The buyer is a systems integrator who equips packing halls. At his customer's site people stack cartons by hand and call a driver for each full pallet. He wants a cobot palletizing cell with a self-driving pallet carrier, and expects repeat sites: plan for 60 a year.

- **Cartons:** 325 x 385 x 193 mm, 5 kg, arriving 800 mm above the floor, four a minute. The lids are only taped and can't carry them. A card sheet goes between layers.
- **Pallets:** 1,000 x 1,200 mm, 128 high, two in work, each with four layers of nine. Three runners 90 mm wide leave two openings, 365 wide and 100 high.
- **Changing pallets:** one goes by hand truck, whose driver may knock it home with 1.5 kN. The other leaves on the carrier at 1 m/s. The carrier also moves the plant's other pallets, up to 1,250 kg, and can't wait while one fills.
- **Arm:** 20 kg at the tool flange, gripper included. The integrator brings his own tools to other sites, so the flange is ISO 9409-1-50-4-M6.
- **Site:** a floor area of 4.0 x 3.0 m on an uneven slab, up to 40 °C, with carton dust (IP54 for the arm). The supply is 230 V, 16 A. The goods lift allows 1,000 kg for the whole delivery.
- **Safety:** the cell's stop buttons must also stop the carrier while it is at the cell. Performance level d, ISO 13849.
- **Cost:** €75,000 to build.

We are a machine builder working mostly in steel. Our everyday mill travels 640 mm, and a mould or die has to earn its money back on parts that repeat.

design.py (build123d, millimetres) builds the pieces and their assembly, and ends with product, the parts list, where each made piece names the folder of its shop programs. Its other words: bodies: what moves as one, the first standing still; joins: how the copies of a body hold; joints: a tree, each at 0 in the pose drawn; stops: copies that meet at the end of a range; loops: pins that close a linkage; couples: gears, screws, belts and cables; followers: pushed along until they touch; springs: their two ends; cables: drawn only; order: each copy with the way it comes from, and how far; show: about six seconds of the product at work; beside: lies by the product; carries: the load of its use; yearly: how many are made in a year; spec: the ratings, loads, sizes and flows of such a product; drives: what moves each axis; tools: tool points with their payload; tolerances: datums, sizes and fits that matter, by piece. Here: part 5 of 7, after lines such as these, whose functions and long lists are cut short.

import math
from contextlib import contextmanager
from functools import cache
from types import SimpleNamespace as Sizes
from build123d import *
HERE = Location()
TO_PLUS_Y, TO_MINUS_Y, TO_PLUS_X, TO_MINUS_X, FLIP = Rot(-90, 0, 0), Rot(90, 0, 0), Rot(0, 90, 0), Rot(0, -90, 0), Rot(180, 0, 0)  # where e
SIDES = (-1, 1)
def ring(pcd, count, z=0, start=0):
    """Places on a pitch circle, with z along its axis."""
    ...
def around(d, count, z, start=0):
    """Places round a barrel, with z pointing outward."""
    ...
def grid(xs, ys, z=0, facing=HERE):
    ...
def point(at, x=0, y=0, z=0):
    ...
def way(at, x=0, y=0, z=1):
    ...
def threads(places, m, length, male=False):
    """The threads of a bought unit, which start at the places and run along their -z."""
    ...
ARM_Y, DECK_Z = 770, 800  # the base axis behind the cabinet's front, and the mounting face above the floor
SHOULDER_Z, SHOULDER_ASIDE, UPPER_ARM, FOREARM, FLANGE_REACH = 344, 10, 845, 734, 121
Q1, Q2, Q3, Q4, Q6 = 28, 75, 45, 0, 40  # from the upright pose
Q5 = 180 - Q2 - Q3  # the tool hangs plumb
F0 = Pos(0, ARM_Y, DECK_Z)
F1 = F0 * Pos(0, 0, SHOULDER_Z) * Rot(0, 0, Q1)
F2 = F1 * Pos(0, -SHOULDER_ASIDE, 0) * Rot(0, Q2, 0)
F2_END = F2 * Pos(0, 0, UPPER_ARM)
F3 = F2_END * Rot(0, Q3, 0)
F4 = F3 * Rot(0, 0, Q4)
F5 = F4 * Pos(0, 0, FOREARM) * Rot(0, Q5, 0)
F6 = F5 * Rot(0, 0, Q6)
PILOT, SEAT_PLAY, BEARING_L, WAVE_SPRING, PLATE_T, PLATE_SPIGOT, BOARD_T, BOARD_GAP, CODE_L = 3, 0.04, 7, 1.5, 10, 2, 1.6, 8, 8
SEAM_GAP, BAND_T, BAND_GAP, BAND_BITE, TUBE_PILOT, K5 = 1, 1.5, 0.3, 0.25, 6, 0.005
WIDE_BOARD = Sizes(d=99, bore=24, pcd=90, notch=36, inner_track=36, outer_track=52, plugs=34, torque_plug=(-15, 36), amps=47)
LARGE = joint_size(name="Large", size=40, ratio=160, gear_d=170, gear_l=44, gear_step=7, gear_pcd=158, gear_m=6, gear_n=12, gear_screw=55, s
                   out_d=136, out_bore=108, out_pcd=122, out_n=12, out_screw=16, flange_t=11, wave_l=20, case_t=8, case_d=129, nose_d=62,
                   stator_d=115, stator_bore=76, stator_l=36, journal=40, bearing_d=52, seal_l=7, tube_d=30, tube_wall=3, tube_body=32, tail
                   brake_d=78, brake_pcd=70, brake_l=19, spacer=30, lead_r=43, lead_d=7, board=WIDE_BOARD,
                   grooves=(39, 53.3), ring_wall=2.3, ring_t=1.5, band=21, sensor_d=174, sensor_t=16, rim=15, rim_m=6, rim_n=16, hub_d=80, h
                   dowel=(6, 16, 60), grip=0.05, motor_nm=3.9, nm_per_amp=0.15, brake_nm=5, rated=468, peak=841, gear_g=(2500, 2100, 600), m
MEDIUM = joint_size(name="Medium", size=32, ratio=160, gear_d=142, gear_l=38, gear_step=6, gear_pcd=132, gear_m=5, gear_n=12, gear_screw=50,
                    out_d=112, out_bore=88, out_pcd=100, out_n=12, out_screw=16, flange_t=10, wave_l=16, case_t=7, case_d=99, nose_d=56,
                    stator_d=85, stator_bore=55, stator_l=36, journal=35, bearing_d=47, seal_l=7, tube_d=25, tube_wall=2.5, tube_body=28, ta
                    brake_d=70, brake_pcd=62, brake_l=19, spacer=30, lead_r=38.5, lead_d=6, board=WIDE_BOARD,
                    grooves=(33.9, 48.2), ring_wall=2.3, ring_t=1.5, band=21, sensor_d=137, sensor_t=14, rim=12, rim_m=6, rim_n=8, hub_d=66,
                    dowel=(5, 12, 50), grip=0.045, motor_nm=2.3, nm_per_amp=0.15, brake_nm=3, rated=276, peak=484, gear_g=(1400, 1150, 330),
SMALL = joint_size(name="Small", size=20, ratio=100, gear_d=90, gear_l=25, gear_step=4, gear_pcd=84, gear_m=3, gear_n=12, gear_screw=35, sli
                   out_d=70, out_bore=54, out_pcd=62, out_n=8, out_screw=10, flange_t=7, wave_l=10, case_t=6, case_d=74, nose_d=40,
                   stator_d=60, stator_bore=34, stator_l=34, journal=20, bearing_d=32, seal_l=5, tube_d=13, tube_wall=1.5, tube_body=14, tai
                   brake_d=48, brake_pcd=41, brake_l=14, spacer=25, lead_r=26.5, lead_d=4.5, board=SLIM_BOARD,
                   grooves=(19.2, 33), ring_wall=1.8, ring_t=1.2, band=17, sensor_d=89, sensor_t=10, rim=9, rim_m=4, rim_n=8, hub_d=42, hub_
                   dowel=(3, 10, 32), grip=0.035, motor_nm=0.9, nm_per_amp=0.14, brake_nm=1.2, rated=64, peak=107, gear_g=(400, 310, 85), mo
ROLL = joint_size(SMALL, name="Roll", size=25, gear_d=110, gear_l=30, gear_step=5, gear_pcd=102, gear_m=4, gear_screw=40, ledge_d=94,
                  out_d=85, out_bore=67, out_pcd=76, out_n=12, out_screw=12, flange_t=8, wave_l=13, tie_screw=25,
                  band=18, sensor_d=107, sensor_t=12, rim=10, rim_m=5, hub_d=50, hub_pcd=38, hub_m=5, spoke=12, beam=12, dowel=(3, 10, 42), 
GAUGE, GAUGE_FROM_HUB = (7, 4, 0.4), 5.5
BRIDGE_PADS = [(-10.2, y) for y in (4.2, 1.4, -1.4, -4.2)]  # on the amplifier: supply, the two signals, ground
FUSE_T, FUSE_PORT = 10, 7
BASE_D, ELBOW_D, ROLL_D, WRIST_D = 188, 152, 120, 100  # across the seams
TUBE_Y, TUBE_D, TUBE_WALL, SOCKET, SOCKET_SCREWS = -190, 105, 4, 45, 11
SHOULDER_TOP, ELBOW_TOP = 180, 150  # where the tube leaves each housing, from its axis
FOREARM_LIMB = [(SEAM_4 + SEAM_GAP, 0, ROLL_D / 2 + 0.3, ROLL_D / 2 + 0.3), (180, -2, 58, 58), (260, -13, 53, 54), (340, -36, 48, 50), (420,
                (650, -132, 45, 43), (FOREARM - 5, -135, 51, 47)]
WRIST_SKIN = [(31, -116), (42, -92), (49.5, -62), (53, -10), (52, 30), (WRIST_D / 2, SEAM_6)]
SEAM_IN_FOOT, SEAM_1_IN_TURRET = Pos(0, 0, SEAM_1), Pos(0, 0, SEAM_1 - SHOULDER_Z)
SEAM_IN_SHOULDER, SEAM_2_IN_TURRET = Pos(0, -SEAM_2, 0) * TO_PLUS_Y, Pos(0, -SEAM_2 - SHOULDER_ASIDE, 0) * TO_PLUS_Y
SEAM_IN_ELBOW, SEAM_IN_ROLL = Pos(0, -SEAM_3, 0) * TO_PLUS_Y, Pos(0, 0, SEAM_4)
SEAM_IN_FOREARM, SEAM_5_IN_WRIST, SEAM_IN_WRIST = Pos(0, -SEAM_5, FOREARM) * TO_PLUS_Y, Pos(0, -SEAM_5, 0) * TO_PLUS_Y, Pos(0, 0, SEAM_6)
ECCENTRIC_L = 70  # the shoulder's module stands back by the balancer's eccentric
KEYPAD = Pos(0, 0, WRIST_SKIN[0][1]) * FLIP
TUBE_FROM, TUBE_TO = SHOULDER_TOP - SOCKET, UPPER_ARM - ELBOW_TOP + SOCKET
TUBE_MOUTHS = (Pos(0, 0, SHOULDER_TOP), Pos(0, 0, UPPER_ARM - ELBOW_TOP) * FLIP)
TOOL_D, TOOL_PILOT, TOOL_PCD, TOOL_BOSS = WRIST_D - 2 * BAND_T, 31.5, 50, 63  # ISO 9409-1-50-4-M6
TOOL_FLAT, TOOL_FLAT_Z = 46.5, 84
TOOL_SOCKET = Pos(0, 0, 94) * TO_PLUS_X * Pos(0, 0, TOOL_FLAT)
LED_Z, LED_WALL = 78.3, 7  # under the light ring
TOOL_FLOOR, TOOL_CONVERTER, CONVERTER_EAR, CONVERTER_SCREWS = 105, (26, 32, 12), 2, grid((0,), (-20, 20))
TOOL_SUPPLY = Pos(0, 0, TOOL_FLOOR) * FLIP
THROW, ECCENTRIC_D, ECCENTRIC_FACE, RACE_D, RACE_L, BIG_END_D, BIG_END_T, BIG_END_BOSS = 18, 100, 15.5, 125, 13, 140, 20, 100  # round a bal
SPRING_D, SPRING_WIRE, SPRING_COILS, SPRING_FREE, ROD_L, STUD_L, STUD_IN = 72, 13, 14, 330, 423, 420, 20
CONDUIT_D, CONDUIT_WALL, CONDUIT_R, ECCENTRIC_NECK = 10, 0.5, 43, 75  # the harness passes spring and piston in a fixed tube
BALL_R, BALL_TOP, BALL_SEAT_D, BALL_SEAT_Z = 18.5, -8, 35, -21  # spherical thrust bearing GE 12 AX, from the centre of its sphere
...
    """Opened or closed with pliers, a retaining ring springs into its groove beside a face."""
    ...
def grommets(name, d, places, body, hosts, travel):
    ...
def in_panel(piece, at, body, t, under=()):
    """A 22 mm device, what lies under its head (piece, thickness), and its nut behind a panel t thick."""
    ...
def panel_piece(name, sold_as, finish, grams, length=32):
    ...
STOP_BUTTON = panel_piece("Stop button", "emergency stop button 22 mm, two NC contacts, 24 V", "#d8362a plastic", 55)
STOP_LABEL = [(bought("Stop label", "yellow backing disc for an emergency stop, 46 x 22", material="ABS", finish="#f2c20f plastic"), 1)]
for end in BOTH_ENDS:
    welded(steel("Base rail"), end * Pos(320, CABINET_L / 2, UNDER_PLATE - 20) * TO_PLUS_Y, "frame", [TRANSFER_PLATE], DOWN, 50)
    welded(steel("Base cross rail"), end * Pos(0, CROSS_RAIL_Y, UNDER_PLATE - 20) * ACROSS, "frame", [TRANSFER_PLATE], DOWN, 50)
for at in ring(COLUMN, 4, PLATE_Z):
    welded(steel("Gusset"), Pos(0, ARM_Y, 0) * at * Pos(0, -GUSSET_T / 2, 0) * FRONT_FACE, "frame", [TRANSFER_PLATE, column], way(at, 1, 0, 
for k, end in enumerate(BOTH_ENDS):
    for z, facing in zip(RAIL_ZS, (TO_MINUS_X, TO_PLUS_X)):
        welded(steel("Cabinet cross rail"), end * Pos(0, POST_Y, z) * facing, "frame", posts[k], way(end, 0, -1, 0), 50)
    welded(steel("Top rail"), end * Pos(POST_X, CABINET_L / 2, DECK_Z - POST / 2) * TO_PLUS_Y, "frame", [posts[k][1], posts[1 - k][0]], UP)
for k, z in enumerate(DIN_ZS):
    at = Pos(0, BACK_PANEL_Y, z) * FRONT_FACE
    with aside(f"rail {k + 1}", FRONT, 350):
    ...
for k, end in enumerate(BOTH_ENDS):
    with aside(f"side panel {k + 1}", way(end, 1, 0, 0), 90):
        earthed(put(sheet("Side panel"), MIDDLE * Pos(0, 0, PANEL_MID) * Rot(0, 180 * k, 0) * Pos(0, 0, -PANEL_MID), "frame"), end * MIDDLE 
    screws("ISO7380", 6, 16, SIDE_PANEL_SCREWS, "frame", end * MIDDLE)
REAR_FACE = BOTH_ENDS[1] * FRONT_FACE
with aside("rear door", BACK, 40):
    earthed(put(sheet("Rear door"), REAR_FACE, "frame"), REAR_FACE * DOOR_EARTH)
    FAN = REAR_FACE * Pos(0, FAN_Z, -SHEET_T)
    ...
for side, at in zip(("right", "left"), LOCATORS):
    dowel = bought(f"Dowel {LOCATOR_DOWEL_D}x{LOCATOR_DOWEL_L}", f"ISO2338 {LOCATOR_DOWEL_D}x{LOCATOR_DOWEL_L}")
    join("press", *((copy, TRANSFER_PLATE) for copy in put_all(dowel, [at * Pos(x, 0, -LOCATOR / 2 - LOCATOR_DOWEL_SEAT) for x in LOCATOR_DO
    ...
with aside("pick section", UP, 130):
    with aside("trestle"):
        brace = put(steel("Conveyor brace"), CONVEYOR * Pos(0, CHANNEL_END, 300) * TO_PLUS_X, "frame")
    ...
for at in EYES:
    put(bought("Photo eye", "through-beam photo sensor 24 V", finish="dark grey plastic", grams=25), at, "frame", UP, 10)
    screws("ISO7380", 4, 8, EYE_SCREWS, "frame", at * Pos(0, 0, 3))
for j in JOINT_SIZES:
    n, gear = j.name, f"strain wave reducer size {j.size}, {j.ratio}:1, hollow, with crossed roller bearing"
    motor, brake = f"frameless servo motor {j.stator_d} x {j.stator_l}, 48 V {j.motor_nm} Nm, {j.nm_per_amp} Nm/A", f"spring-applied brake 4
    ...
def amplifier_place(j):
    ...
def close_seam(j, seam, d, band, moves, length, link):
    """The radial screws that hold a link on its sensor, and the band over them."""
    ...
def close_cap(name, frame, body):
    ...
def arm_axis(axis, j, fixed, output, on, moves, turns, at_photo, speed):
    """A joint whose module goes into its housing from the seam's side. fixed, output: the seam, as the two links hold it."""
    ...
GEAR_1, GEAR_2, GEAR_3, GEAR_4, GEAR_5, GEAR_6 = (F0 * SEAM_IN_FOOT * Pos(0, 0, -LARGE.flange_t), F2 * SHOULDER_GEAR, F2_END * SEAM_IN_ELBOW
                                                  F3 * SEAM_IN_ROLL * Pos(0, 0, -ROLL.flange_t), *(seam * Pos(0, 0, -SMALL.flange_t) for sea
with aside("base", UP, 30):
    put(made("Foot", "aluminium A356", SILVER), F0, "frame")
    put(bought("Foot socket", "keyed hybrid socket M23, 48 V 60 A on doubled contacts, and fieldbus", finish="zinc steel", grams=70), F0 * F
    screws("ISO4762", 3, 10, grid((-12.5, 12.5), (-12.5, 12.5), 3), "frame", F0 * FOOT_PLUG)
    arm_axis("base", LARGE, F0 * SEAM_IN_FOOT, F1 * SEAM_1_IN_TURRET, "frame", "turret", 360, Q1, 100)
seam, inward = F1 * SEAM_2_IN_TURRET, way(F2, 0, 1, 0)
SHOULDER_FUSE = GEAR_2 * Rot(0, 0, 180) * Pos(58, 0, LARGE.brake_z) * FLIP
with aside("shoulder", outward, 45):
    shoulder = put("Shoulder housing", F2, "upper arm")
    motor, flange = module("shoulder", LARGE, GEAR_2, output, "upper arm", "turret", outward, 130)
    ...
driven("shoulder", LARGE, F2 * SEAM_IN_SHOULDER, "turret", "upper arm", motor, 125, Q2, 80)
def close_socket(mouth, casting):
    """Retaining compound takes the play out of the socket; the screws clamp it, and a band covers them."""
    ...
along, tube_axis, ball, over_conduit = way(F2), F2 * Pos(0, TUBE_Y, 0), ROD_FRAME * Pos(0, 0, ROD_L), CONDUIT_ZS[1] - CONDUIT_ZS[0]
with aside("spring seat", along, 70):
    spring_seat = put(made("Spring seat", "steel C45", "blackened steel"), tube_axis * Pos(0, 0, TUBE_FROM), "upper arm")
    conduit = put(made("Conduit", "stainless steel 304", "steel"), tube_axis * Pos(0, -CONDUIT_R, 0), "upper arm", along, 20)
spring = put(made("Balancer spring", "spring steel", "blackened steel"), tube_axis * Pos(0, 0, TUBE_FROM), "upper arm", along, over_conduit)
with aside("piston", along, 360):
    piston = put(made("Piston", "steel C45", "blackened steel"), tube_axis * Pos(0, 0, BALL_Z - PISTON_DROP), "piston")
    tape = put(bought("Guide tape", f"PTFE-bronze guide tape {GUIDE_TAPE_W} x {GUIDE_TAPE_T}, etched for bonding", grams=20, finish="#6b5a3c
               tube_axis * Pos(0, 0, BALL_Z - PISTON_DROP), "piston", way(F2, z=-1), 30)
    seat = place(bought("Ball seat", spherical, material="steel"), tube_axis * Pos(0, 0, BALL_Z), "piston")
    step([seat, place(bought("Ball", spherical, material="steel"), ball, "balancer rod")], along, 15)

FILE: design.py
nut_ring = put("Nut ring", tube_axis * Pos(0, 0, UPPER_ARM - ELBOW_TOP + SOCKET_SCREWS), "upper arm", along, SOCKET)
join("glue", (tape, piston), (conduit, spring_seat), (conduit, nut_ring))
put(bought("Pull rod", f"ROD M12x{STUD_L}"), ROD_FRAME * Pos(0, 0, BIG_END_BOSS - STUD_IN + STUD_L), "balancer rod", way(ROD_FRAME), 680)
for z in (BALL_TOP, BALL_TOP + 10.8):
    put("Nut M12", ball * Pos(0, 0, z), "balancer rod", way(ROD_FRAME), 330)
joint("balancer rod", "hinge", "turret", "balancer rod", ROD_FRAME, (0, 1, 0))
joint("piston", "slide", "upper arm", "piston", tube_axis * Pos(0, 0, BALL_Z), range=[-THROW - PIVOT_Z, THROW - PIVOT_Z + 0.5])
LOOPS.append({"between": ["balancer rod", "piston"], "type": "ball", "at": point(ball), "axis": way(ROD_FRAME)})  # the ball is not captive: the spring keeps it in its seat, with 5.2 kN at least
SPRINGS.append({"copy": spring, "from": ["upper arm", point(tube_axis, z=TUBE_FROM)], "to": ["piston", point(tube_axis, z=BALL_Z - PISTON_DROP)]})

# Elbow, forearm and wrist
close_socket(TUBE_MOUTHS[1], put("Elbow housing", F2_END, "upper arm", along, 60))
wheel = arm_axis("elbow", MEDIUM, F2_END * SEAM_IN_ELBOW, F3 * SEAM_IN_ELBOW, "upper arm", "elbow link", 160, Q3, 100)
FUSE = F3 * SEAM_IN_ELBOW * Rot(0, 0, 135) * Pos(42, 0, SEAM_GAP + MEDIUM.sensor_t)
join("glue", (put(bought("Harness fuse", "keyed in-line plug with blade fuse, 58 V 15 A", material="PA6", finish="black plastic", grams=12), FUSE, "elbow link", inward, 5), wheel))
link = put("Roll housing", F3, "elbow link", inward, 35)
close_seam(MEDIUM, F3 * SEAM_IN_ELBOW, ELBOW_D, "Elbow band", "elbow link", 16, link)
close_cap("Elbow", F2_END, "upper arm")
arm_axis("forearm roll", ROLL, F3 * SEAM_IN_ROLL, F4 * SEAM_IN_ROLL, "elbow link", "forearm", 360, Q4, 180)
link = put("Forearm", F4, "forearm", way(F4), 30)
close_seam(ROLL, F4 * SEAM_IN_ROLL, ROLL_D, "Roll band", "forearm", 12, link)
close_cap("Roll", F3, "elbow link")
arm_axis("wrist bend", SMALL, F4 * SEAM_IN_FOREARM, F5 * SEAM_5_IN_WRIST, "forearm", "wrist", 360, Q5, 180)
link = put("Wrist housing", F5, "wrist", way(F5, 0, 1, 0), 30)
close_seam(SMALL, F5 * SEAM_5_IN_WRIST, WRIST_D, "Wrist band", "wrist", 12, link)
close_cap("Forearm", F4, "forearm")
arm_axis("flange roll", SMALL, F5 * SEAM_IN_WRIST, F6 * SEAM_IN_WRIST, "wrist", "tool", 360, Q6, 180)
RING_LEDS = [F6 * at for at in around(TOOL_D - 2 * LED_WALL, 4, LED_Z)]
with aside("tool flange", way(F6), 30):
    TOOL_FLANGE = put(made("Tool flange", "aluminium 6061-T6", "aluminium"), F6, "tool")
    for at in RING_LEDS:
        join("glue", (put(bought("Ring LED", "LED indicator 3 mm, 24 V, with its resistor", finish="white plastic", grams=0.3), at, "tool", way(at, z=-1), 7), TOOL_FLANGE))
    put(bought("Tool converter", "potted converter 48 V to 24 V 4 A, short-circuit proof, with terminals that loop the fieldbus through", finish="black plastic", grams=30), F6 * TOOL_SUPPLY, "tool", way(F6, z=-1), 45)
    screws("ISO4762", 3, 6, CONVERTER_SCREWS, "tool", F6 * TOOL_SUPPLY * Pos(0, 0, CONVERTER_EAR))
close_seam(SMALL, F6 * SEAM_IN_WRIST, WRIST_D, "Light ring", "tool", 12, TOOL_FLANGE)
put(bought("Tool socket", "keyed socket M8, 8 pins, 24 V 3 A", finish="zinc steel", grams=9, threads=threads([HERE], 10, 7, male=True)), F6 * TOOL_SOCKET, "tool", way(F6 * TOOL_SOCKET), 12)
wrist_cap = close_cap("Wrist", F5, "wrist")
join("glue", (put(bought("Keypad", "membrane keypad, five keys", finish="dark grey plastic", grams=4), F5 * KEYPAD, "wrist", way(F5 * KEYPAD), 5), wrist_cap))


# ---------------------------------------------------------------- side clamp
ALONG = Rot(0, 0, 180) * TO_MINUS_Y  # a block across the clamp, with its z toward the moving finger
CLAMP_ENDS = [GRIP * turn * Pos(0, END_T - CLAMP_END, 0) * TO_MINUS_Y for turn in HALF_TURNS]
CLAMP_MOTOR, MANIFOLD_AT = GRIP * Pos(0, MOTOR_BLOCK_Y, SCREW_Z) * ALONG, GRIP * Pos(0, -CLAMP_END - FINGER_T, 0) * TO_MINUS_Y
opening, closing, below = way(GRIP, 0, 1, 0), way(GRIP, 0, -1, 0), way(GRIP, z=-1)


def light_alloy(name, finish="aluminium"):
    return made(name, "aluminium 6061-T6", finish)


def side_screws(spots):
    return [at for y, z in spots for at in edge_screws(CLAMP_INNER + CLAMP_T, (y,), z)]


join("press", (put(bought("Dowel 6x12", "ISO2338 6x12"), GRIP * ADAPTER_DOWEL * Pos(0, 0, -6), "tool", below, 10), TOOL_FLANGE))
put(light_alloy("Tool adapter"), GRIP, "tool", below, 10)
put(light_alloy("Clamp bridge"), GRIP * Pos(0, 0, -ADAPTER_L - BRIDGE_T), "tool", below, 10)
screws("ISO4762", 6, 40, [at * FLIP for at in ring(TOOL_PCD, 4, -ADAPTER_L - BRIDGE_T, 45)], "tool", GRIP)
gearmotor, screw_set = "geared servo motor 36 mm, 24 V 60 W, 0.35 Nm rated, 0.5 peak, 2800 rpm, with driver, encoder and brake", f"rolled ball screw 12 x {LEAD} with machined ends and cylindrical keyed nut"
bush, thrust = f"steel-backed PTFE bush {GUIDE_D}x{BUSH_D}x{BUSH_L}", f"angular contact ball bearing 708 8x{THRUST_D}x{THRUST_L}"
with aside("clamp", below, 30):
    put(light_alloy("Motor block"), GRIP * Pos(0, MOTOR_BLOCK_Y, 0) * ALONG, "tool")
    motor = [place(bought("Clamp motor", gearmotor, finish="blackened steel", grams=330, threads=threads(MOTOR_SCREWS, 3, 6)), CLAMP_MOTOR, "tool"),
             place(bought("Clamp motor shaft", gearmotor, material="steel"), CLAMP_MOTOR, "clamp screw")]
    step(motor, closing, 25)
    screws("ISO4762", 3, 10, MOTOR_SCREWS, "tool", CLAMP_MOTOR * Pos(0, 0, MOTOR_BLOCK_T - 4))
    slider = GRIP * Pos(0, CARRIAGE_Y, 0) * ALONG
    with aside("carriage", opening, 25):
        CLAMP_CARRIAGE = put(light_alloy("Carriage"), slider, "finger")
        for at in (slider * at * Pos(0, 0, CARRIAGE_L - SLEEVE_L) for at in GUIDES):
            guide = put(light_alloy("Guide sleeve"), at, "finger", closing, 45)
            join("glue", (guide, CLAMP_CARRIAGE))
            for z, towards in ((0, closing), (SLEEVE_L - BUSH_L, opening)):
                join("press", (put(bought("Guide bush", bush, material="steel"), at * Pos(0, 0, z), "finger", towards, BUSH_L + 3), guide))
        lead = [place(bought("Lead screw", screw_set, material="steel", threads=threads([SET_SCREW], 3, 3)), CLAMP_MOTOR, "clamp screw"),
                place(bought("Lead nut", screw_set, material="steel"), slider * SCREW_AXIS * Pos(0, 0, NUT_Z), "finger")]
        step(lead, opening, 290)
        put(bought("Dog screw", "dog point set screw M5 x 8, ISO 4028", material="steel", finish="blackened steel", threads=threads([HERE], 5, 5.5, male=True)),
            slider * SCREW_AXIS * Pos(0, 0, NUT_Z) * NUT_DOG, "finger", way(GRIP), 10)  # the clamping force goes through the seat's shoulder
    put(bought("Set screw", "ISO4026 M3x3"), CLAMP_MOTOR * SET_SCREW * Pos(0, 0, -0.5), "clamp screw", below, 6)
    put_all(made("Guide rod", "hardened shaft steel", "steel"), [GRIP * ALONG * at for at in GUIDES], "tool", opening, 410)
    with aside("far end", opening, 15):
        far_end = put(light_alloy("Clamp end"), CLAMP_ENDS[1], "tool")
        races = put_unit([(bought("Thrust outer ring", thrust, material="steel"), "tool"), (bought("Thrust inner ring", thrust, material="steel"), "clamp screw")], CLAMP_ENDS[1] * SCREW_AXIS, closing, 10)
    put("Clamp end", CLAMP_ENDS[0], "tool", closing, 15)
    for side, (name, sold_as) in zip(SIDES, (("Vacuum valve", "solenoid valve 3/2, 24 V 2 W"), ("Vacuum pump", "diaphragm vacuum pump 24 V 10 W"))):
        with aside(name.lower(), way(GRIP, side, 0, 0), 45):
            put(light_alloy("Clamp side"), GRIP * Pos(side * (CLAMP_INNER + CLAMP_T / 2) - CLAMP_T / 2, 0, 0) * ACROSS, "tool")
            unit = GRIP * Pos(side * CLAMP_INNER, 70, PUMP_SCREWS[0][1]) * Rot(0, 0, 90 + 90 * side) * ACROSS
            put(bought(name, sold_as, finish="black plastic", grams=70, threads=threads(grid((-15, 15), (0,), 0, FLIP), 4, 8)), unit, "tool", way(unit), 10)
            screws("ISO7380", 4, 10, grid((-15, 15), (0,), -CLAMP_T, FLIP), "tool", unit)
    screws("ISO7380", 5, 12, side_screws(SIDE_SCREWS), "tool", GRIP)
screws("ISO7380", 5, 12, side_screws(BRIDGE_SCREWS), "tool", GRIP)
join("press", (races[0], far_end), (races[1], lead[0]))
FINGER_PAD = made("Finger pad", "rubber NBR", "black rubber")
finger = put(made("Moving finger", "aluminium 5052-H32", "aluminium"), GRIP, "finger", below, 10)
screws("ISO7380", 5, 16, MOVING_FINGER_SCREWS, "finger", GRIP)
join("glue", (put(FINGER_PAD, GRIP * Pos(0, JAW_Y, 0) * TO_MINUS_Y, "finger", closing, 10), finger))
finger = put(light_alloy("Fixed finger"), GRIP * Pos(0, -CLAMP_END, 0) * TO_MINUS_Y, "tool", closing, 10)
join("glue", (fixed_pad := put(FINGER_PAD, GRIP * Pos(0, PAD_T - CLAMP_END, 0) * TO_MINUS_Y, "tool", opening, 10), finger))
put(light_alloy("Manifold"), MANIFOLD_AT, "tool", closing, 10)
screws("ISO4762", 4, 35, FINGER_SCREWS, "tool", MANIFOLD_AT * Pos(0, 0, MANIFOLD_T))

for turn in HALF_TURNS:
    hood = put(made("Clamp hood", "PA12", BLACK), GRIP * turn, "tool", way(GRIP * turn, 0, -1, 0), 40)
    screws("ISO7380", 4, 12, HOOD_SCREWS, "tool", GRIP * turn * Pos(0, -CLAMP_END - 4, 0) * TO_MINUS_Y)
    if turn is HERE:
        join("glue", (put(bought("Clamp lamp", "status lamp, green LED 24 V", finish="#58b81c plastic", grams=3), GRIP * HOOD_LAMP, "tool", closing, 5), hood))
put(bought("Air nipple", "hose nipple M3 for 4 mm hose", material="brass", finish="brass", threads=threads([HERE], 3, 3, male=True)), MANIFOLD_AT * AIR_INLET, "tool", way(GRIP), 6)
for k, port in enumerate(AIR_PORTS):
    at, upper, right = MANIFOLD_AT * port, k % 2 == 0, k > 1
    fitting = put(bought("Air fitting", "compression fitting M8 for 8 mm tube, anodised aluminium, with ferrule", material="aluminium", finish="#2f9be0 aluminium", threads=threads([HERE], 8, 7, male=True)), at, "tool", way(at), 10)
    start = at * Pos(0, 0, FITTING_L - 12) * Rot(0, 0, 90)
    tube = put(made("Bent cup tube" if upper else "Straight cup tube", "aluminium 6061-T4", "aluminium"), start, "tool", way(at), 15)
    end = start * (BENT_TUBE_END if upper else Pos(0, 0, STRAIGHT_TUBE)) * Rot(0, 0, 0 if right else 180)
    cup = put(bought("Suction cup", "suction cup 34 with elbow for 8 mm tube", material="silicone", finish="white rubber"), end, "tool", way(end), 12)
    join("crimp", (tube, fitting))
    join("press", (cup, tube))
HELD_FREE = 260  # a carton that has slid so far sideways is out of the fingers
FINGER_RANGE = [MOTOR_BLOCK_Y + MOTOR_BLOCK_T - CARRIAGE_Y, CLAMP_END - END_T - CARRIAGE_Y - CARRIAGE_L]
joint("clamp", "slide", "tool", "finger", GRIP * Pos(0, CARRIAGE_Y, SCREW_Z), (0, 1, 0), range=FINGER_RANGE, after={"held carton": HELD_FREE})
joint("clamp screw", "hinge", "tool", "clamp screw", CLAMP_MOTOR)
COUPLES.append({"follows": "clamp screw", "drive": "clamp", "ratio": -360 / LEAD, "between": lead, "unit": True})
DRIVES.append({"joint": "clamp", "by": motor, "rated": 400, "peak": 500, "speed": 180, "brake": True})  # the screw gives 500 and 700 N, and the bushes take a fifth of it
STOPS += [{"joint": "clamp", "at": at, "between": [CLAMP_CARRIAGE, other]} for at, other in zip(FINGER_RANGE, ("Motor block-1", far_end))]

# ---------------------------------------------------------------- carrier: the welded chassis; it stands parked under its rack, as part of the first body
BODY, SHELL, TRIM, TRIM_PAINT = "frame", "#3d4046 paint", "#55575b plastic", "#55575b paint"
TURNS, shelves, bulkheads, wheel_ribs = [CARRIER * turn for turn in HALF_TURNS], [], [], []

with aside("carrier", FRONT, 1400):
    with aside("chassis"):
        floor = put(steel("Chassis floor", BLACK), CARRIER * Pos(0, 0, FLOOR_Z), BODY)
        webs = [welded(steel("Long web", BLACK), at * Pos(WEB_X, 0, 0) * ACROSS, BODY, [floor], UP) for at in TURNS]
        for at, web in zip(TURNS, webs):
            ahead, out = way(at, 0, 1, 0), way(at, 1, 0, 0)
            bulkheads.append(welded(steel("Bulkhead", BLACK), at * Pos(0, WEB_YS[0] - WEB_T / 2, 0) * FRONT_FACE, BODY, [floor, *webs], UP, 250))
            ribs = [welded(steel("Outrigger", BLACK), at * Pos(0, y - WEB_T / 2, 0) * FRONT_FACE, BODY, [web], out) for y in BEAM_YS]
            wheel_ribs += ribs[::2]
            rear_ribs = ribs[:2] if at is TURNS[0] else ribs[2:]
            for name, x in zip(CHEEK_HOLES, CHEEK_XS):
                welded(steel(name, BLACK), at * Pos(x, PIVOT_Y if at is TURNS[0] else -PIVOT_Y, 0) * ACROSS, BODY, rear_ribs, DOWN, 110)
            shelves += [welded(steel("Caster shelf", BLACK), at * Pos(0, 0, SHELF_Z), BODY, [web, ribs[3]], ahead),
                        welded("Caster shelf", at * Pos(0, 0, SHELF_Z - SHELF_T) * FLIP, BODY, [web, ribs[1]], way(at, 0, -1, 0))]
            welded(steel("Side rail", BLACK), at * Pos(RAIL_X - RAIL / 2, 0, RAIL_Z) * TO_PLUS_Y, BODY, ribs, out, 35)
            welded(steel("End rail", BLACK), at * Rot(0, 0, 90) * Pos(RAIL_Y - RAIL / 2, 0, RAIL_Z) * TO_PLUS_Y, BODY, webs, ahead, 35)
        for y in BEAM_YS:
            welded(steel("Top beam", BLACK), CARRIER * Pos(0, y, WEB_TOP + 20) * ACROSS, BODY, webs, UP)
    set_rivet_nuts()

    # The cables' ways; the battery's switch and the brake release behind the rear hatch; sounder, stop receiver and charging contacts
    ways = (-WEB_WAYS[1], *WEB_WAYS)
    grommets("Web grommet", CABLE_WAY_D, [CARRIER * at for at in edge_screws(WEB_X, ways, CABLE_Z) + grid((RIB_WAY_X, -RIB_WAY_X), (WEB_YS[0] + WEB_T / 2,), CABLE_Z, TO_PLUS_Y)], BODY,
             [web for web in webs[::-1] for _ in ways] + wheel_ribs[1:3], 12)
    trims = put_all(bought("Edge trim", "edge protector for 6 mm plate, 240 long", material="rubber EPDM", finish="black rubber"), [at * Pos(0, WEB_YS[0], BULKHEAD_SILL) for at in TURNS], BODY, UP, 15)
    join("clamp", *zip(trims, bulkheads))
    BATTERY_SWITCH = CARRIER * edge_screws(WEB_X - WEB_T, (-BATTERY_PANEL_Y,), CABLE_Z)[0] * FLIP
    in_panel(panel_piece("Battery switch", "lockable battery isolator 22 mm, 48 V 100 A", "#d8362a plastic", 130), BATTERY_SWITCH, BODY, WEB_T)
    BRAKE_RELEASE = CARRIER * edge_screws(WEB_X - WEB_T, (-BATTERY_PANEL_Y,), CABLE_Z)[1] * FLIP
    in_panel(panel_piece("Brake release", "rotary switch 22 mm, 48 V 6 A, two poles and a force-guided signal contact", "#f2c20f plastic", 70), BRAKE_RELEASE, BODY, WEB_T)
    SOUNDER, RECEIVER = (CARRIER * at for at in edge_screws(WEB_X, (BATTERY_PANEL_Y,), CABLE_Z))  # under the front hoods, where plastic and the open gap let sound and radio pass
    in_panel(panel_piece("Sounder", "multi-tone sounder 22 mm, 24 V 3 W, 95 dB", "black plastic", 50), SOUNDER, BODY, WEB_T)
    in_panel(panel_piece("Stop receiver", "safe radio stop receiver 22 mm, PL d, two channels, 24 V 2 W", "black plastic", 70), RECEIVER, BODY, WEB_T)
    CHARGER = CARRIER * CONTACTS * Pos(0, 0, FLOOR_Z)
    put(bought("Charging contacts", "two-pole charging contact plate 48 V 40 A, with a relay that keeps it dead off the charger", finish="copper", grams=420), CHARGER, BODY, UP, 20)
    screws("ISO7380", 5, 10, CONTACT_SCREWS, BODY, CHARGER * Pos(0, 0, CONTACT_FLANGE))

    # Bogies with their drive wheels, battery and drawer
    gearmotor = "geared servo motor 48 V 750 W, 20:1, with encoder and brake"
    for side, sx, at, rib, shelf in (("right", 1, TURNS[0], wheel_ribs[0], shelves[1]), ("left", -1, TURNS[1], wheel_ribs[3], shelves[2])):
        bogie, name, axle = f"{side} bogie", f"{side} wheel", at * Pos(0, sx * PIVOT_Y, PIVOT_HEIGHT) * TO_PLUS_X
        with aside(bogie, DOWN, 170):
            with aside(f"{bogie} weldment"):
                beam = put(steel("Bogie beam", BLACK), CARRIER * Pos(sx * BOGIE_X, sum(BOGIE_YS) / 2, PIVOT_HEIGHT) * TO_PLUS_Y, bogie)
                plate = welded(steel("Wheel plate", BLACK), CARRIER * Pos(sx * (WHEEL_PLATE_X - BOGIE_T / 2) + BOGIE_T / 2, 0, 0) * ACROSS, bogie, [beam], [-sx, 0, 0])
                pad = welded(steel("Bogie pad", BLACK), CARRIER * Pos(0, 0, CASTER_TOP) * (Pos(0, 0, BOGIE_PAD_T) if sx > 0 else Rot(0, 180, 0)), bogie, [beam, plate], UP)
                hub = welded(steel("Bogie hub", BLACK), axle, bogie, [beam, plate], [sx, 0, 0], 120)
            bushes = put_along(bought("Bogie bush", f"flanged steel-backed PTFE bush {AXLE_D}x{BOGIE_BUSH_D}x{BOGIE_BUSH_L}", material="steel"), [axle * end for end in BOGIE_HUB_ENDS], bogie, 20)
            join("press", *((bush, hub) for bush in bushes))
        put_all(bought("Bogie shim", f"pack of shim rings DIN 988 {AXLE_D} x 22, {BOGIE_SHIM} thick", material="steel"), [axle * Pos(0, 0, x) for x in (CHEEK_XS[0], CHEEK_XS[1] - BOGIE_T - BOGIE_SHIM)], BODY, DOWN, 60)
        put(bought("Bogie axle", f"shoulder screw {AXLE_D} x {AXLE_L}, M{AXLE_M}, ISO 7379", material="steel", finish="blackened steel", threads=threads([HERE], AXLE_M, 18, male=True)),
            axle * Pos(0, 0, CHEEK_XS[0]), BODY, way(axle), 140)
        joint(bogie, "hinge", BODY, bogie, axle * Pos(0, 0, BOGIE_X), (0, 0, sx), range=ROCK, holds_by="load")
        STOPS += [{"joint": bogie, "at": end, "between": pair} for end, pair in zip(ROCK, ([pad, shelf], [plate, rib]))]
        motor = at * Pos(WHEEL_PLATE_X - BOGIE_T, 0, WHEEL_D / 2) * ACROSS
        pair = [place(bought("Gearmotor", gearmotor, finish="blackened steel", grams=8200, threads=threads(GEARMOTOR_SCREWS, 8, 16)), motor, bogie),
                place(bought("Gearmotor hub", gearmotor, material="steel", threads=threads(ring(48, 4, HUB_L), 8, 16)), motor, name)]
        step(pair, path=[[90 * v for v in way(motor, z=-1)], [0, 0, 280]])
        screws("ISO4762", 8, 25, GEARMOTOR_SCREWS, bogie, motor * Pos(0, 0, BOGIE_T))
        put(bought("Drive wheel", "drive wheel 200 x 50, polyurethane on iron", finish="#1d6b66 rubber", grams=4200), motor * Pos(0, 0, HUB_L), name, DOWN, 180)
        screws("ISO4762", 8, 20, WHEEL_SCREWS, name, motor * Pos(0, 0, HUB_L + 10))
        joint(name, "hinge", bogie, name, motor)
        DRIVES.append({"joint": name, "by": pair, "rated": 55, "peak": 140, "speed": 690, "brake": True})
    put(bought("Battery", "lithium-ion battery 48 V 34 Ah, with protection, fuse and thermistor", finish="black plastic", grams=14000), CARRIER * BATTERY, BODY, FRONT, 450)
    screws("ISO4762", 6, 10, BATTERY_SCREWS, BODY, CARRIER * BATTERY * Pos(0, 0, BATTERY_FOOT))
    TRAY = CARRIER * Pos(0, TRAY_Y, TRAY_Z)
    rails = [CARRIER * Pos(0, TRAY_Y, SLIDE_Z) * turn * Pos(WEB_T - WEB_X, 0, 0) * ACROSS for turn in HALF_TURNS]
    with aside("drawer", BACK, 450):
        put(made("Drawer tray", "galvanised steel DX51D", "zinc steel"), TRAY, BODY)
        slide = "telescopic slide 45 x 400, with lock"  # the drawer pulls out for service, but stands here locked, as part of the body
        for at in rails:
            put_unit([(bought("Outer slide", slide, finish="zinc steel", grams=260, threads=threads(grid(SLIDE_YS, (0,), 0, FLIP), 4, 4.5)), BODY),
                      (bought("Inner slide", slide, finish="zinc steel", grams=190, threads=threads(grid(SLIDE_YS, (0,), SLIDE_T), 4, 6.5)), BODY)], at, way(at, z=-1), 10)
        screws("ISO7380", 4, 8, TRAY_SCREWS, BODY, TRAY)
        for name, (sold_as, *_, grams, x, y) in DRAWER_GEAR.items():
            put(bought(name, sold_as, finish="black paint", grams=grams, threads=threads(GEAR_SCREWS, 4, 8)), TRAY * Pos(x, y, TRAY_T), BODY, UP, 120)
        screws("ISO7380", 4, 8, TRAY_GEAR_SCREWS, BODY, TRAY)
    for at in rails:
        screws("ISO7380", 4, 10, grid(SLIDE_YS, (0,), -WEB_T, FLIP), BODY, at)

    # Casters and corner covers
    spots = [at * Pos(SHELF_LEAD[0], end * SHELF_LEAD[1], SHELF_Z) for at in TURNS for end in (1, -1)]
    grommets("Small grommet", 10, spots, BODY, shelves, 15)
    caster = "heavy swivel caster 100 x 44, 500 kg"
    for k, at in enumerate(grid((-CASTER[0], CASTER[0]), (-CASTER[1], CASTER[1])), 1):
        on = BODY if at.position.Y > 0 else "right bogie" if at.position.X > 0 else "left bogie"
        at, axle = CARRIER * at, CARRIER * at * Pos(0, -CASTER_TRAIL, CASTER_D / 2) * TO_PLUS_X
        if on == BODY:
            put(steel("Caster spacer", BLACK), at * Pos(0, 0, CASTER_TOP + CASTER_SPACER_T), BODY, DOWN, 140)
        step([place(bought("Caster plate", caster, material="steel", finish="zinc steel"), at, on), place(bought("Caster fork", caster, material="steel", finish="zinc steel"), at, f"caster {k}"),
              place(bought("Caster wheel", caster, finish="#1d6b66 rubber", grams=1100), axle, f"caster wheel {k}")], DOWN, 140)
        screws("ISO4762", 10, 35 if on == BODY else 16, [spot * Pos(0, 0, CASTER_TOP - 6) * FLIP for spot in CASTER_SCREWS], on, at)
        joint(f"caster {k}", "hinge", on, f"caster {k}", at * Pos(0, 0, SWIVEL_Z + 3))
        joint(f"caster wheel {k}", "hinge", f"caster {k}", f"caster wheel {k}", axle)
    for k, at in enumerate(CARRIER * at for at in PLAIN_CORNERS + SCANNER_CORNERS):
        with aside(f"corner cover {k + 1}", way(at, 1, 1, 0), 250):
            cover = put(made("Corner cover", "ABS", "#3d4046 plastic"), at, BODY)
            for spot in PROXIMITY:
                join("glue", (put(bought("Proximity sensor", "time-of-flight proximity sensor 24 V", finish="black plastic", grams=6), at * spot, BODY, way(at * spot, z=-1), 8), cover))
        screws("ISO7380", 5, 10, COVER_SCREWS, BODY, at * Pos(0, 0, SHELF_Z + COVER_WALL))

    # Hatches
    HATCHES = [("Side hatch", at * Pos(CARRIER_X - SKIN_INSET, 0, 0), SIDE_LATCHES) for at in TURNS]
    HATCHES += [(name, at * Rot(0, 0, 90) * Pos(CARRIER_Y - SKIN_INSET, 0, 0), END_LATCHES) for name, at in zip(("Front hatch", "Rear hatch"), TURNS)]
    for k, (name, at, ys) in enumerate(HATCHES):
        with aside(f"hatch {k + 1}", way(at, 1, 0, 0), 80):
            panel = put(sheet(name, SHELL), at, BODY)
            lights = bought("Long light strip" if k < 2 else "Short light strip", f"LED light strip 24 V, {880 if k < 2 else 440} long", finish="#1b2fd8 plastic", grams=120 if k < 2 else 60)
            join("glue", (put(lights, at, BODY, way(at, 1, 0, 0), 40), panel))
            if name == "Front hatch":
                put(made("Camera pod", "PA12", SHELL), at * POD, BODY, way(at * POD), 5)
                screws("ISO4762", 4, 12, POD_SCREWS, BODY, at * POD * Pos(0, 0, SKIN_INSET - 5))
                put_along(bought("Lock nut M4", "ISO10511 M4"), [at * POD * spot * Pos(0, 0, -HATCH_T) * FLIP for spot in POD_SCREWS], BODY, 8)
                cameras = put_all(bought("Depth camera", "depth camera 5 V 3 W", finish="black plastic", grams=60), [at * POD * Pos(x, 0) for x in CAMERA_XS], BODY, way(at * POD), 12)
                join("glue", *((camera, panel) for camera in cameras))
        put_along(bought("Hatch latch", "flat knurled thumb screw M6 x 16, slotted head 24", material="steel", finish="zinc steel", threads=threads([HERE], 6, 16, male=True)), [at * spot for spot in latches(ys)], BODY, 20)

    # The deck, with its rim, corner hoods, scanners, lamps and stop buttons
    CARRIER_TOP = CARRIER * Pos(0, 0, CARRIER_DECK)
    with aside("carrier deck", UP, 160):
        deck = put(made("Carrier deck", "aluminium 5052-H32", "#2c2e2c paint"), CARRIER_TOP, BODY)
        for k, at in enumerate(CARRIER * at for at in PLAIN_CORNERS + SCANNER_CORNERS):
            button, lamps = hood_fittings(k // 2)
            with aside(f"hood {k + 1}", DOWN, 20):
                hood = put(made("Panel hood", "PA12", TRIM_PAINT) if k == 1 else made("Scanner hood" if k else "Corner hood", "ABS", TRIM), at, BODY)
                in_panel(STOP_BUTTON, at * button, BODY, HOOD_AT_LAMPS, STOP_LABEL)
                for spot in lamps:
                    join("glue", (put(bought("Signal lamp", "LED signal lamp 24 V 1 W", finish="white plastic", grams=8), at * spot, BODY, way(at * spot), 5), hood))
                if k == 1:
                    CONTROLS = at * CONTROL_PANEL * Pos(0, 0, LEGEND_T)
                    put(made("Legend plate", "aluminium 5052-H32", "black aluminium"), CONTROLS, BODY, way(CONTROLS), 5)
                    for x, device in zip(CONTROL_XS, (("Resume button", "lit push button 22 mm, 24 V, for a monitored reset", "#d8362a plastic", 30), ("Mode key", "key switch 22 mm, 24 V, three positions", "chrome", 55),
                                                      ("Power button", "lit push button 22 mm, 24 V, power", "#58b81c plastic", 30))):
                        in_panel(panel_piece(*device), CONTROLS * Pos(x, 0), BODY, LEGEND_T + HOOD_AT_LAMPS)
            screws("ISO4762", 5, 10, [spot * Pos(0, 0, HOOD_PLATE) * FLIP for spot in HOOD_TOP_SCREWS], BODY, at)
            if k > 1:
                put(made("Scanner seat", "aluminium 5052-H32", "aluminium"), at * SCANNER_AT * Pos(0, 0, SCANNER_TOP), BODY, DOWN, 100)
                put(bought("Scanner", "safety laser scanner 275 degrees, 24 V 7 W", finish="black plastic", grams=1150, threads=threads([s * Pos(0, 0, SCANNER_TOP) for s in SCANNER_SCREWS], 5, 12)), at, BODY, DOWN, 100)
                screws("ISO10642", 5, 20, SCANNER_SCREWS, BODY, at * Pos(0, 0, CARRIER_DECK - 0.3))
        for name in RIMS:
            for at in RIM_PLACES[name]:
                put(made(name, "PVC", TRIM), CARRIER * at, BODY, DOWN, 10)
                screws("ISO10642", 5, 35, rim_screws(name, 0.3 - RIM_GRIP), BODY, CARRIER * at)
    screws("ISO10642", 8, 20, DECK_BOLTS, BODY, CARRIER_TOP * Pos(0, 0, -0.3))
    pads = put_all(made("Deck pad", "rubber NBR", "#7c7f86 rubber"), [CARRIER_TOP * at * Pos(0, 0, DECK_PAD_T) for at in PADS], BODY, UP, 5)
    join("glue", *((pad, deck) for pad in pads))
    for at in (CARRIER_TOP * at for at in ACCESS):
        put(made("Access plate", "aluminium 5052-H32", "aluminium"), at, BODY, UP, 5)
        screws("ISO10642", 3, 6, ACCESS_SCREWS, BODY, at * Pos(0, 0, -0.3))

    # Lift
    actuator = "electric cylinder with ball screw and folded motor, 48 V 250 W, 4 kN, stroke 200, with brake, encoder and limit switches"
    over_cheeks = CHEEK_TOP + 9
    for side, at in zip(("left", "right"), (CARRIER_TOP * at for at in LIFTS)):
        cam, lid = f"{side} lift", f"{side} lid"
        with aside(f"{side} lift base", UP, 20):
            with aside(f"{side} lift weldment"):
                sole = put(steel("Lift sole", BLACK), at * Pos(0, 0, SOLE_T), BODY)
                cheeks = [welded(steel("Lift cheek", BLACK), at * turn * Pos(SOLE_HALF, 0, 0) * ACROSS, BODY, [sole], UP) for turn in HALF_TURNS]
            slideway = bought("Slideway", f"PTFE-bronze slideway tape 12 x {SLIDEWAY_T}, etched for bonding", grams=80, finish="#6b5a3c plastic")
            join("glue", *((tape, sole) for tape in put_all(slideway, [at * turn * Pos(RAMP_X - RAMP_T / 2, 0, SOLE_T + SLIDEWAY_T) for turn in HALF_TURNS], BODY, UP, over_cheeks)))
        screws("ISO10642", 8, 25, LIFT_BOLTS, BODY, at * Pos(0, 0, SOLE_T - 0.3))
        grommets("Large grommet", 16, [at * LIFT_LEAD * Pos(0, 0, SOLE_T)], BODY, [sole], 18)
        pair = put_unit([(bought("Lift actuator", actuator, finish="aluminium", grams=4200), BODY),
                         (bought("Lift plunger", actuator, finish="chrome", grams=600, threads=threads([ACTUATOR_AXIS * Pos(0, 0, YOKE_Y)], 10, 24)), cam)], at, UP, over_cheeks)
        screws("ISO7380", 6, 10, ACTUATOR_SCREWS, BODY, at * Pos(0, 0, SOLE_T + ACTUATOR_FOOT))
        with aside(f"{side} ramps", UP, over_cheeks):
            yoke = put(steel("Lift yoke", "blackened steel"), at * Pos(0, YOKE_Y, 0) * FRONT_FACE, cam)
            ramps = [welded(made("Lift ramp", "wear steel 450 HB", "blackened steel"), at * Pos(x, 0, 0) * ACROSS, cam, [yoke], way(at, x, 0, 0)) for x in (RAMP_X, RAMP_T - RAMP_X)]
        screws("ISO4762", 10, 40, [ACTUATOR_AXIS * Pos(0, 0, YOKE_Y + YOKE_T)], cam, at)
        with aside(lid, UP, over_cheeks):
            put(steel("Lift lid", BLACK), at, lid)
            rollers = []
            for y in PIN_YS:
                ends = [at * Pos(0, y, PIN_Z) * facing for facing in (TO_MINUS_X, TO_PLUS_X)]
                put_all(made("Thrust washer", "phosphor bronze", "phosphor bronze"), ends, lid, DOWN, 45)
                for end in ends:
                    roller, spot = f"{side} lift roller {len(rollers) + 1}", end * Pos(0, 0, RAMP_X - (RAMP_T + TRACK_W) / 2)
                    rollers.append(put(bought("Track roller", f"needle track roller RSTO 8, {PIN_D}x{TRACK_D}x{TRACK_W}", material="steel"), spot, roller, DOWN, 45))
                    joint(roller, "hinge", lid, roller, spot)
                put(steel("Roller spacer", "blackened steel"), ends[1], lid, DOWN, 45)
                put(made("Lift pin", "hardened shaft steel", "steel"), ends[1], lid, way(ends[1]), 2 * PIN_HALF)
                for end in ends:
                    retain("Pin circlip", PIN_RING, end, PIN_RING_Z, 1, lid)
            put_all(made("Guide block", "phosphor bronze", "phosphor bronze"), [at * turn * Pos(LIFT_W / 2 - LID_T - GIB_T, 0, 0) * ACROSS for turn in HALF_TURNS], lid, DOWN, 60)
            screws("ISO10642", 6, 12, [spot * Pos(0, 0, -0.3) for spot in SKIRT_SCREWS], lid, at)
            for turn in HALF_TURNS:
                put(made("Lift nose", "ABS", "black plastic"), at * turn, lid, way(at * turn, 0, 1, 0), 35)
                screws("ISO10642", 5, 16, NOSE_SCREWS, lid, at * turn * Pos(0, 0, LIFT_H - 0.3))
                put_along("Lock nut M5", [at * turn * s * Pos(0, 0, LIFT_H - LID_T - NOSE_WALL) * FLIP for s in NOSE_SCREWS], lid, 10)
        keepers = put_along(bought("Keeper screw", "ISO4026 M6x16"), [at * spot * Pos(0, 0, 1) for spot in KEEPERS], lid, 18)
        joint(cam, "slide", BODY, cam, at * ACTUATOR_AXIS, range=[0, CAM_STROKE])
        joint(lid, "slide", BODY, lid, at * Pos(0, 0, PIN_Z), range=[0, LIFT_RISE + OVERTRAVEL])
        DRIVES.append({"joint": cam, "by": pair, "rated": 4000, "peak": 5000, "speed": 50, "brake": True})
        STOPS += [{"joint": cam, "at": end, "between": pair[::-1]} for end in (0, CAM_STROKE)] + [{"joint": lid, "at": LIFT_RISE + OVERTRAVEL, "between": [keepers[-1], cheeks[0]]}]
        FOLLOWERS.append({"joint": lid, "between": [rollers[-1], ramps[0]], "toward": -1})

# ---------------------------------------------------------------- rack; the floor anchors, which are set on site, are left out
RACK_SHELVES = []
for k, at in enumerate(RACK * turn for turn in HALF_TURNS):
    with aside(f"rack side {k + 1}", FRONT, 1400):
        sole = put(steel("Rack sole"), at * Pos(RACK_LEG_X, 0, RACK_T), "frame")
        for y in RACK_LEG_YS:
            leg = welded(steel("Rack leg"), at * Pos(RACK_LEG_X, y, (RACK_H - RACK_CAP_T) / 2), "frame", [sole], UP)
            welded(steel("Rack cap"), at * Pos(RACK_LEG_X, y, RACK_H - RACK_T), "frame", [leg], UP)
        RACK_SHELVES.append(put(steel("Rack shelf"), at * Pos(0, 0, RACK_H), "frame", UP, 10))
        put(steel("Rack guide"), RACK * Pos(0, 0, RACK_H) * (Rot(0, 180, 0) if k else Pos(0, 0, RACK_T)), "frame", UP, 10)
        screws("ISO7380", 8, 25, RACK_SHELF_SCREWS, "frame", at * Pos(0, 0, RACK_H + RACK_T))

# ---------------------------------------------------------------- pallets, cartons and hand truck
PALLET = bought("Pallet", "wooden pallet 1000 x 1200", material="pine", finish="pine", prop=True)
BOX = bought("Carton", "carton {} x {} x {}".format(*CARTON), material="card", finish="#e9c896 paint", grams=5000, prop=True)
left_pallet, right_pallet = put(PALLET, LEFT_PALLET, "frame", FRONT, 1300), put(PALLET, RIGHT_PALLET, "frame", FRONT, 1300)
join("rests", *((right_pallet, shelf) for shelf in RACK_SHELVES))
under = [left_pallet] * 9
for layer in range(4):
    spots = grid([k * STACK_PITCH[0] for k in (-1, 0, 1)], [k * STACK_PITCH[1] for k in (-1, 0, 1)], PALLET_ZS[-1] + layer * CARTON[2])
    boxes = put_all(BOX, [LEFT_PALLET * at for at in spots], "frame", UP, 20)
    join("rests", *zip(boxes, under))
    under = boxes
join("rests", *((box, right_pallet) for box in put_all(BOX, [RIGHT_PALLET * at for at in grid((-STACK_PITCH[0],), (0, STACK_PITCH[1]), PALLET_ZS[-1])], "frame", UP, 20)))
truck = "hand pallet truck 2.5 t, forks 1150"

TRUCK_PARTS = [place(bought("Truck frame", truck, finish="#c0122c paint", grams=58000, prop=True), TRUCK, "frame"),
               place(bought("Truck tiller", truck, finish="black paint", grams=4000, prop=True), TRUCK * Pos(0, TILLER_Y, 0), "frame"),
               *(place(bought("Truck wheel", truck, finish="#8d9094 rubber", grams=2500, prop=True), TRUCK * Pos(side * 58, 0, TRUCK_WHEEL / 2) * TO_PLUS_X, "frame") for side in SIDES)]
step(TRUCK_PARTS, FRONT, 1100)
WAITING, HELD = Pos(0, 1950, DECK_Z), GRIP * Pos(0, CARTON_Y, CARTON_TOP - CARTON[2])
put(BOX, WAITING, "waiting carton", UP, 20)
joint("waiting carton", "slide", "frame", "waiting carton", WAITING, range=[0, 300], loose=True)
held = put(BOX, HELD, "held carton", way(GRIP, 1, 0, 0), HELD_FREE)
joint("held carton", "slide", "tool", "held carton", HELD * Pos(0, -CARTON[1] / 2, CARTON[2] / 2), (1, 0, 0), range=[0, HELD_FREE], comes_out=True, holds_by=[fixed_pad, held])
# The carton has no guide: only the pads' friction holds it, and it is let go when the clamp opens

# ---------------------------------------------------------------- cables
TRUNK, MID_TRUNK, SLIM_TRUNK, BUS_D, LEAD_D, GAUGE_LEAD_D, GAUGE_WIRE_D = 4.6, 3.6, 2.4, 4, 2, 1.6, 0.5  # the arm's 48 V wires of 6, 4 and 1.5 mm2, and its CAN cable
PAIR = ((-0.7, "red rubber"), (0.7, "black rubber"))  # a lamp's two single wires, side by side; all other leads have several cores


def harness(d, *stretches):
    """A red and a black wire of that diameter and the bus cable, tied in a bundle."""
    apart = math.sqrt((d + BUS_D) ** 2 - d**2) / 2
    reach = apart + (BUS_D - d) / 2
    low = (reach**2 - d**2 / 4) / (2 * reach)  # the middle of the circle round all three
    stops, across = [], Vector(1, 2, 3)
    for body, p, heading in headed(stretches):
        across = (across - heading * across.dot(heading)).normalized()
        stops.append((body, p, heading, across))
    for size, u, v, colour in ((d, -d / 2, -low, "red"), (d, d / 2, -low, "black"), (BUS_D, 0, apart - low, "grey")):
        cable(size, [(body, p + across * u + heading.cross(across) * v, heading) for body, p, heading, across in stops], finish=f"{colour} rubber")


def board_back(j):
    return j.drive_z - BOARD_T


def through_joint(j, gear, on, moves, plug):
    """From a plug on the drive board, through the output tube, to the sensor's front. plug: the direction in which it lies."""
    (x, y), z, r = plug, board_back(j), 0.6 * j.board.plugs
    return (via(on, gear, (x * j.board.plugs, y * j.board.plugs, z - 7), (x * r, y * r, z - 9, (-x, -y, 0)), (0, 0, z + r - 9, UP))
            + via(moves, gear, (0, 0, j.sensor_z + j.sensor_t + (ECCENTRIC_L if gear is GEAR_2 else 0), UP)))


def arriving(j, gear, on):
    return via(on, gear, (-j.board.plugs, 0, board_back(j) - 8))


def over_the_notch(gear, on):
    """Past the slim boards, and across their back to the supply's plug."""
    z = board_back(SMALL)
    return via(on, gear, (35.5, -2.2, SMALL.reader_z + 10, DOWN), (35.5, -2.2, z, DOWN), (21, -15, z - 13), (-14, -17, z - 14)) + arriving(SMALL, gear, on)


def bridge_wires(j, moves, wheel):
    """Each gauge's two wires rise out of their window and run round the hub to the amplifier; like gauges lie in opposite arms of the bridge."""
    r, board = j.hub_d / 2 + GAUGE_FROM_HUB, wheel * amplifier_place(j)
    for k, (pads, turns) in enumerate((((0, 1), ()), ((0, 2), (55,)), ((2, 3), (225, 270, 315, 360)), ((1, 3), (315, 360)))):
        side = (-1) ** k
        for pad, tab in zip(pads, SIDES):
            rise = via(moves, wheel * Rot(0, 0, 90 * k), *((r + tab, side * (j.spoke + GAUGE[2] + GAUGE_WIRE_D) / 2, z, UP) for z in ((j.sensor_t + GAUGE[1]) / 2, j.sensor_t + 1)))
            run = [via(moves, wheel * Rot(0, 0, turn), (r + tab, 0, j.sensor_t + 8 - 0.7 * k, (0, -1 if k == 1 else 1, 0))) for turn in turns]
            cable(GAUGE_WIRE_D, rise, *run, via(moves, board, (*BRIDGE_PADS[pad], 1, DOWN)), finish="red rubber")


MODULES = [(LARGE, GEAR_1, "frame", "turret", F1 * SEAM_1_IN_TURRET), (LARGE, GEAR_2, "upper arm", "turret", F1 * SEAM_2_IN_TURRET), (MEDIUM, GEAR_3, "upper arm", "elbow link", F3 * SEAM_IN_ELBOW),
           (ROLL, GEAR_4, "elbow link", "forearm", F4 * SEAM_IN_ROLL), (SMALL, GEAR_5, "forearm", "wrist", F5 * SEAM_5_IN_WRIST), (SMALL, GEAR_6, "wrist", "tool", F6 * SEAM_IN_WRIST)]
for j, gear, on, moves, seam in MODULES:
    b, z, k = j.board, board_back(j), j.board.d / 72
    notch, beside = b.notch + 4, (j.tube_d / 2 - j.tube_wall - 1) / math.sqrt(2)
    cable(j.lead_d - 1.5, via(on, gear, (j.lead_r, 0, j.plate_z + 3, DOWN), (j.lead_r, 0, j.code_z, DOWN), (notch, 0, j.reader_z, DOWN), (notch, 0, z, DOWN), (0.8 * notch, -0.5 * notch, z - 8), (4, -b.plugs, z - 7)),
          finish="#d9822b rubber")
    cable(LEAD_D, via(on, gear, (0.47 * j.brake_d, 0.18 * j.brake_d, j.code_z + 6), (notch + 5, 3.4, j.reader_z + 2, DOWN), (notch + 5, 3.4, z, DOWN), (29 * k, 10, z - 5)), finish="red rubber")
    cable(1.2, via(on, gear, (2 - b.d / 2, 0, j.reader_z + 2, LEFT), (-b.d / 2 - 2, 0, j.reader_z - 3, DOWN), (-b.d / 2 - 2, 0, z, DOWN), (8 - b.d / 2, 9, z - 5), (16 * k, 10 * k, z - 5)), finish="grey rubber")
    front, amplifier = SEAM_GAP + j.sensor_t, amplifier_place(j).position
    cable(GAUGE_LEAD_D, via(moves, seam, (amplifier.X, amplifier.Y, front + 4), (0.4 * amplifier.X, 0.8 * amplifier.Y, front + j.hub_m + 5), (beside + 1, beside + 3, front + j.hub_m + 2), (beside, beside, front - 4, DOWN)),
          via(on, gear, (beside, beside, z, DOWN), (beside - 4, beside + 7, z - 6), (*b.torque_plug, z - 5)), finish="grey rubber")
    bridge_wires(j, moves, seam * Pos(0, 0, SEAM_GAP))

# The harness, from joint to joint
cable(12, via("frame", Pos(*HARNESS_HOLE), (0, 0, PLATE_Z + 390, UP), (0, 0, DECK_TOP + 26, UP)), via("frame", F0, (0, 250, 68, FRONT), (0, 185, 44), (0, 148, 42, FRONT)))
harness(TRUNK, via("frame", F0, (0, 110, 42, FRONT), (0, 80, 42, FRONT), (-28, 28, 48)), arriving(LARGE, GEAR_1, "frame"))
harness(TRUNK, through_joint(LARGE, GEAR_1, "frame", "turret", (0, 1)), via("turret", F1, (0, 0, -60, UP), (0, -60, 0, FRONT)), backwards(through_joint(LARGE, GEAR_2, "upper arm", "turret", (-1, 0))))
tube_side = TUBE_Y - CONDUIT_R
harness(TRUNK, via("upper arm", GEAR_2, (0, WIDE_BOARD.plugs, board_back(LARGE) - 7), (-46, 22, board_back(LARGE) - 7)), via("upper arm", SHOULDER_FUSE, (0, FUSE_PORT, FUSE_T + 8, DOWN), (0, FUSE_PORT, FUSE_T, DOWN)))
harness(MID_TRUNK, via("upper arm", SHOULDER_FUSE, (0, -FUSE_PORT, FUSE_T, UP), (-1, -FUSE_PORT - 17, FUSE_T + 17, FRONT)),
        via("upper arm", F2, (-42, -322, 56), (-16, -300, 73), (0, -281, 83), (0, -259, 102), (0, tube_side, CONDUIT_ZS[0] - 7, UP), (0, tube_side, TUBE_TO + 8, UP)),
        via("upper arm", F2_END, (-3, -234, -59), (-8, -257, -53.5, FRONT), (-18, -269, -34)), arriving(MEDIUM, GEAR_3, "upper arm"))
harness(MID_TRUNK, through_joint(MEDIUM, GEAR_3, "upper arm", "elbow link", (0, 1)), via("elbow link", FUSE, (-21, FUSE_PORT / 2, FUSE_T + 21), (0, FUSE_PORT, FUSE_T, DOWN)))
harness(SLIM_TRUNK, via("elbow link", FUSE, (0, -FUSE_PORT, FUSE_T, UP)), via("elbow link", F3, (-28, -24, -32)), arriving(ROLL, GEAR_4, "elbow link"))
harness(SLIM_TRUNK, through_joint(ROLL, GEAR_4, "elbow link", "forearm", (0, 1)), via("forearm", F4, *((0, y, z) for z, y, *_ in FOREARM_LIMB[1:-2]), (16, -142, 665), (34, -156, 708), (39, -168, 731)),
        over_the_notch(GEAR_5, "forearm"))
harness(SLIM_TRUNK, through_joint(SMALL, GEAR_5, "forearm", "wrist", (0, 1)), via("wrist", F5, (8, -47, -8), (30, -30, -19), (40, -12, -27)), over_the_notch(GEAR_6, "wrist"))
harness(SLIM_TRUNK, through_joint(SMALL, GEAR_6, "wrist", "tool", (0, 1)), via("tool", F6 * TOOL_SUPPLY, (0, 0, TOOL_CONVERTER[2], DOWN)))
cable(5, via("tool", F6 * TOOL_SUPPLY, (TOOL_CONVERTER[0] / 2, 0, 8, RIGHT)), via("tool", F6 * TOOL_SOCKET, (0, 0, -7, UP)))
for u, colour in PAIR:
    cable(1.2, via("tool", F6, (TOOL_FLAT - 7, u, 91, LEFT), (33, u, 84, DOWN)), via("tool", RING_LEDS[0], (0, u, -1, UP)), finish=colour)
    for a, b, between in zip(RING_LEDS, RING_LEDS[1:], ring(70, 4, 88, 45)):
        cable(1.2, via("tool", a, (0, u, -1, DOWN)), via("tool", F6 * between, (0, 0, u, BACK)), via("tool", b, (0, u, -1, UP)), finish=colour)
cable(LEAD_D, via("wrist", F5, (12, 27.5, -66), (2, 8, -95), (0, 0, WRIST_SKIN[0][1], DOWN)))

# Clamp
cable(5, via("tool", GRIP, (-TOOL_FLAT - 11, 0, 27, LEFT), (-82, 24, 26, BACK), (-56, 56, 16), (-42, 60, -10, DOWN), (-42, 60, -36, DOWN)))
cable(4, via("tool", GRIP, (-35, 46, -47, FRONT), (-35, -70, -47, FRONT), (-20, -130, -48), (-10, -160, -63, DOWN)))
for side in SIDES:
    cable(1.2, via("tool", GRIP, (8 * side, -160, -63, UP), (3 * side, -175, -47, UP), (3 * side, -175, -41, UP), (5 * side, -195, -33, FRONT), (6 * side, -CLAMP_END - 6, -46, DOWN)),
          via("tool", GRIP * HOOD_LAMP, (6 * side, 8, 1.5, FRONT)))
cable(LEAD_D, via("tool", GRIP, (-18, 60, -50, RIGHT), (18, 60, -50, RIGHT)))
cable(4, via("tool", GRIP, (18, 80, -46, LEFT), (-18, 80, -46, LEFT)), finish="#2f9be0 rubber")
cable(4, via("tool", GRIP, (-26, 46, -43, FRONT), (-10, 10, -47), (6, -100, -47), (2, -160, -54), (0, -175, -42, UP), (0, -197, -27, FRONT), (0, -221, -50, DOWN), (0, -221, -70, DOWN)), finish="#2f9be0 rubber")


# Cabinet
def terminal(name, top=1):
    _, _, h, depth, _, row, x = DIN_GEAR[name]
    return x, BACK_PANEL_Y - 0.35 * depth, DIN_ZS[row] + top * h / 2


def leaving(name, top=1):
    return via("frame", HERE, (*terminal(name, top), (0, 0, top)))


def aft(side, z):
    """Round the back panel's edge and past the column."""
    return via("frame", HERE, (side * 150, 280, z), (side * 200, 345, z, BACK), (side * 200, 900, z, BACK))


def out_through(k, side, z):
    x = -GLANDS[k][0]
    return aft(side, z) + via("frame", HERE, (side * 185, 1440, 330), (side * 150, 1520, 240), (x, 1562, GLANDS[k][1], BACK), (x, CABINET_L + 30, GLANDS[k][1], BACK))


for a, b, top in (("Breaker", "Power supply", 1), ("Breaker", "Contactor", 1), ("Safety relay", "Contactor", -1)):
    (xa, ya, _), (xb, _, _) = terminal(a, top), terminal(b, top)
    cable(5, leaving(a, top), via("frame", HERE, ((xa + xb) / 2, ya, DIN_ZS[1] + top * 95, RIGHT)), backwards(leaving(b, top)), finish="#6b4a2b rubber")
for a in ("Power supply", "Safety relay"):
    for b in ("Terminals", "Roller contactor"):
        cable(4, leaving(a, -1), backwards(leaving(b)), finish="blue rubber")
cable(3, leaving("Terminals", -1), via("frame", HERE, (-4, 305, 215, LEFT)), backwards(leaving("Roller contactor", -1)), finish="grey rubber")
cable(4, leaving("Terminals", -1), via("frame", HERE, (-30, 300, 180, LEFT)), backwards(leaving("Cell computer", -1)), finish="blue rubber")
switch = KNOBS[0] * Pos(0, 0, DECK_TOP - 29)
cable(10, via("frame", switch, (-5, 0, 0, DOWN), (-20, 60, -130)), via("frame", HERE, (-200, 290, 575)), out_through(2, -1, 570)[1:], via("frame", HERE, (-80, 1750, 60), (-80, 1900, 5, BACK), (-80, 2300, 5, BACK)))
cable(10, leaving("Breaker"), via("frame", HERE, (-125, 200, 630)), via("frame", switch, (5, 0, 0, UP)))
cable(9, leaving("Contactor"), aft(1, 570), via("frame", HERE, (100, 1040, 560), (80, 1080, PLATE_Z + 390, DOWN)))
cable(7, leaving("Breaker"), aft(-1, 610), via("frame", HERE, (-100, 1040, 580), (-80, 1080, PLATE_Z + 390, DOWN)))
cable(4, leaving("Safety relay"), aft(1, 632), via("frame", HERE, (170, 1350, 620)), via("frame", REAR_FACE * Pos(*TRANSMITTER), (0, 0, -70, UP), (0, 0, -32, UP)), finish="yellow rubber")
cable(6, leaving("Safety relay"), aft(1, 620), via("frame", HERE, (60, 1060, 580), (50, 1100, PLATE_Z + 390, DOWN)), finish="yellow rubber")
cable(6, leaving("Cell computer"), aft(-1, 410), via("frame", HERE, (-130, 950, 410), (-100, 1000, 410, BACK)), finish="grey rubber")
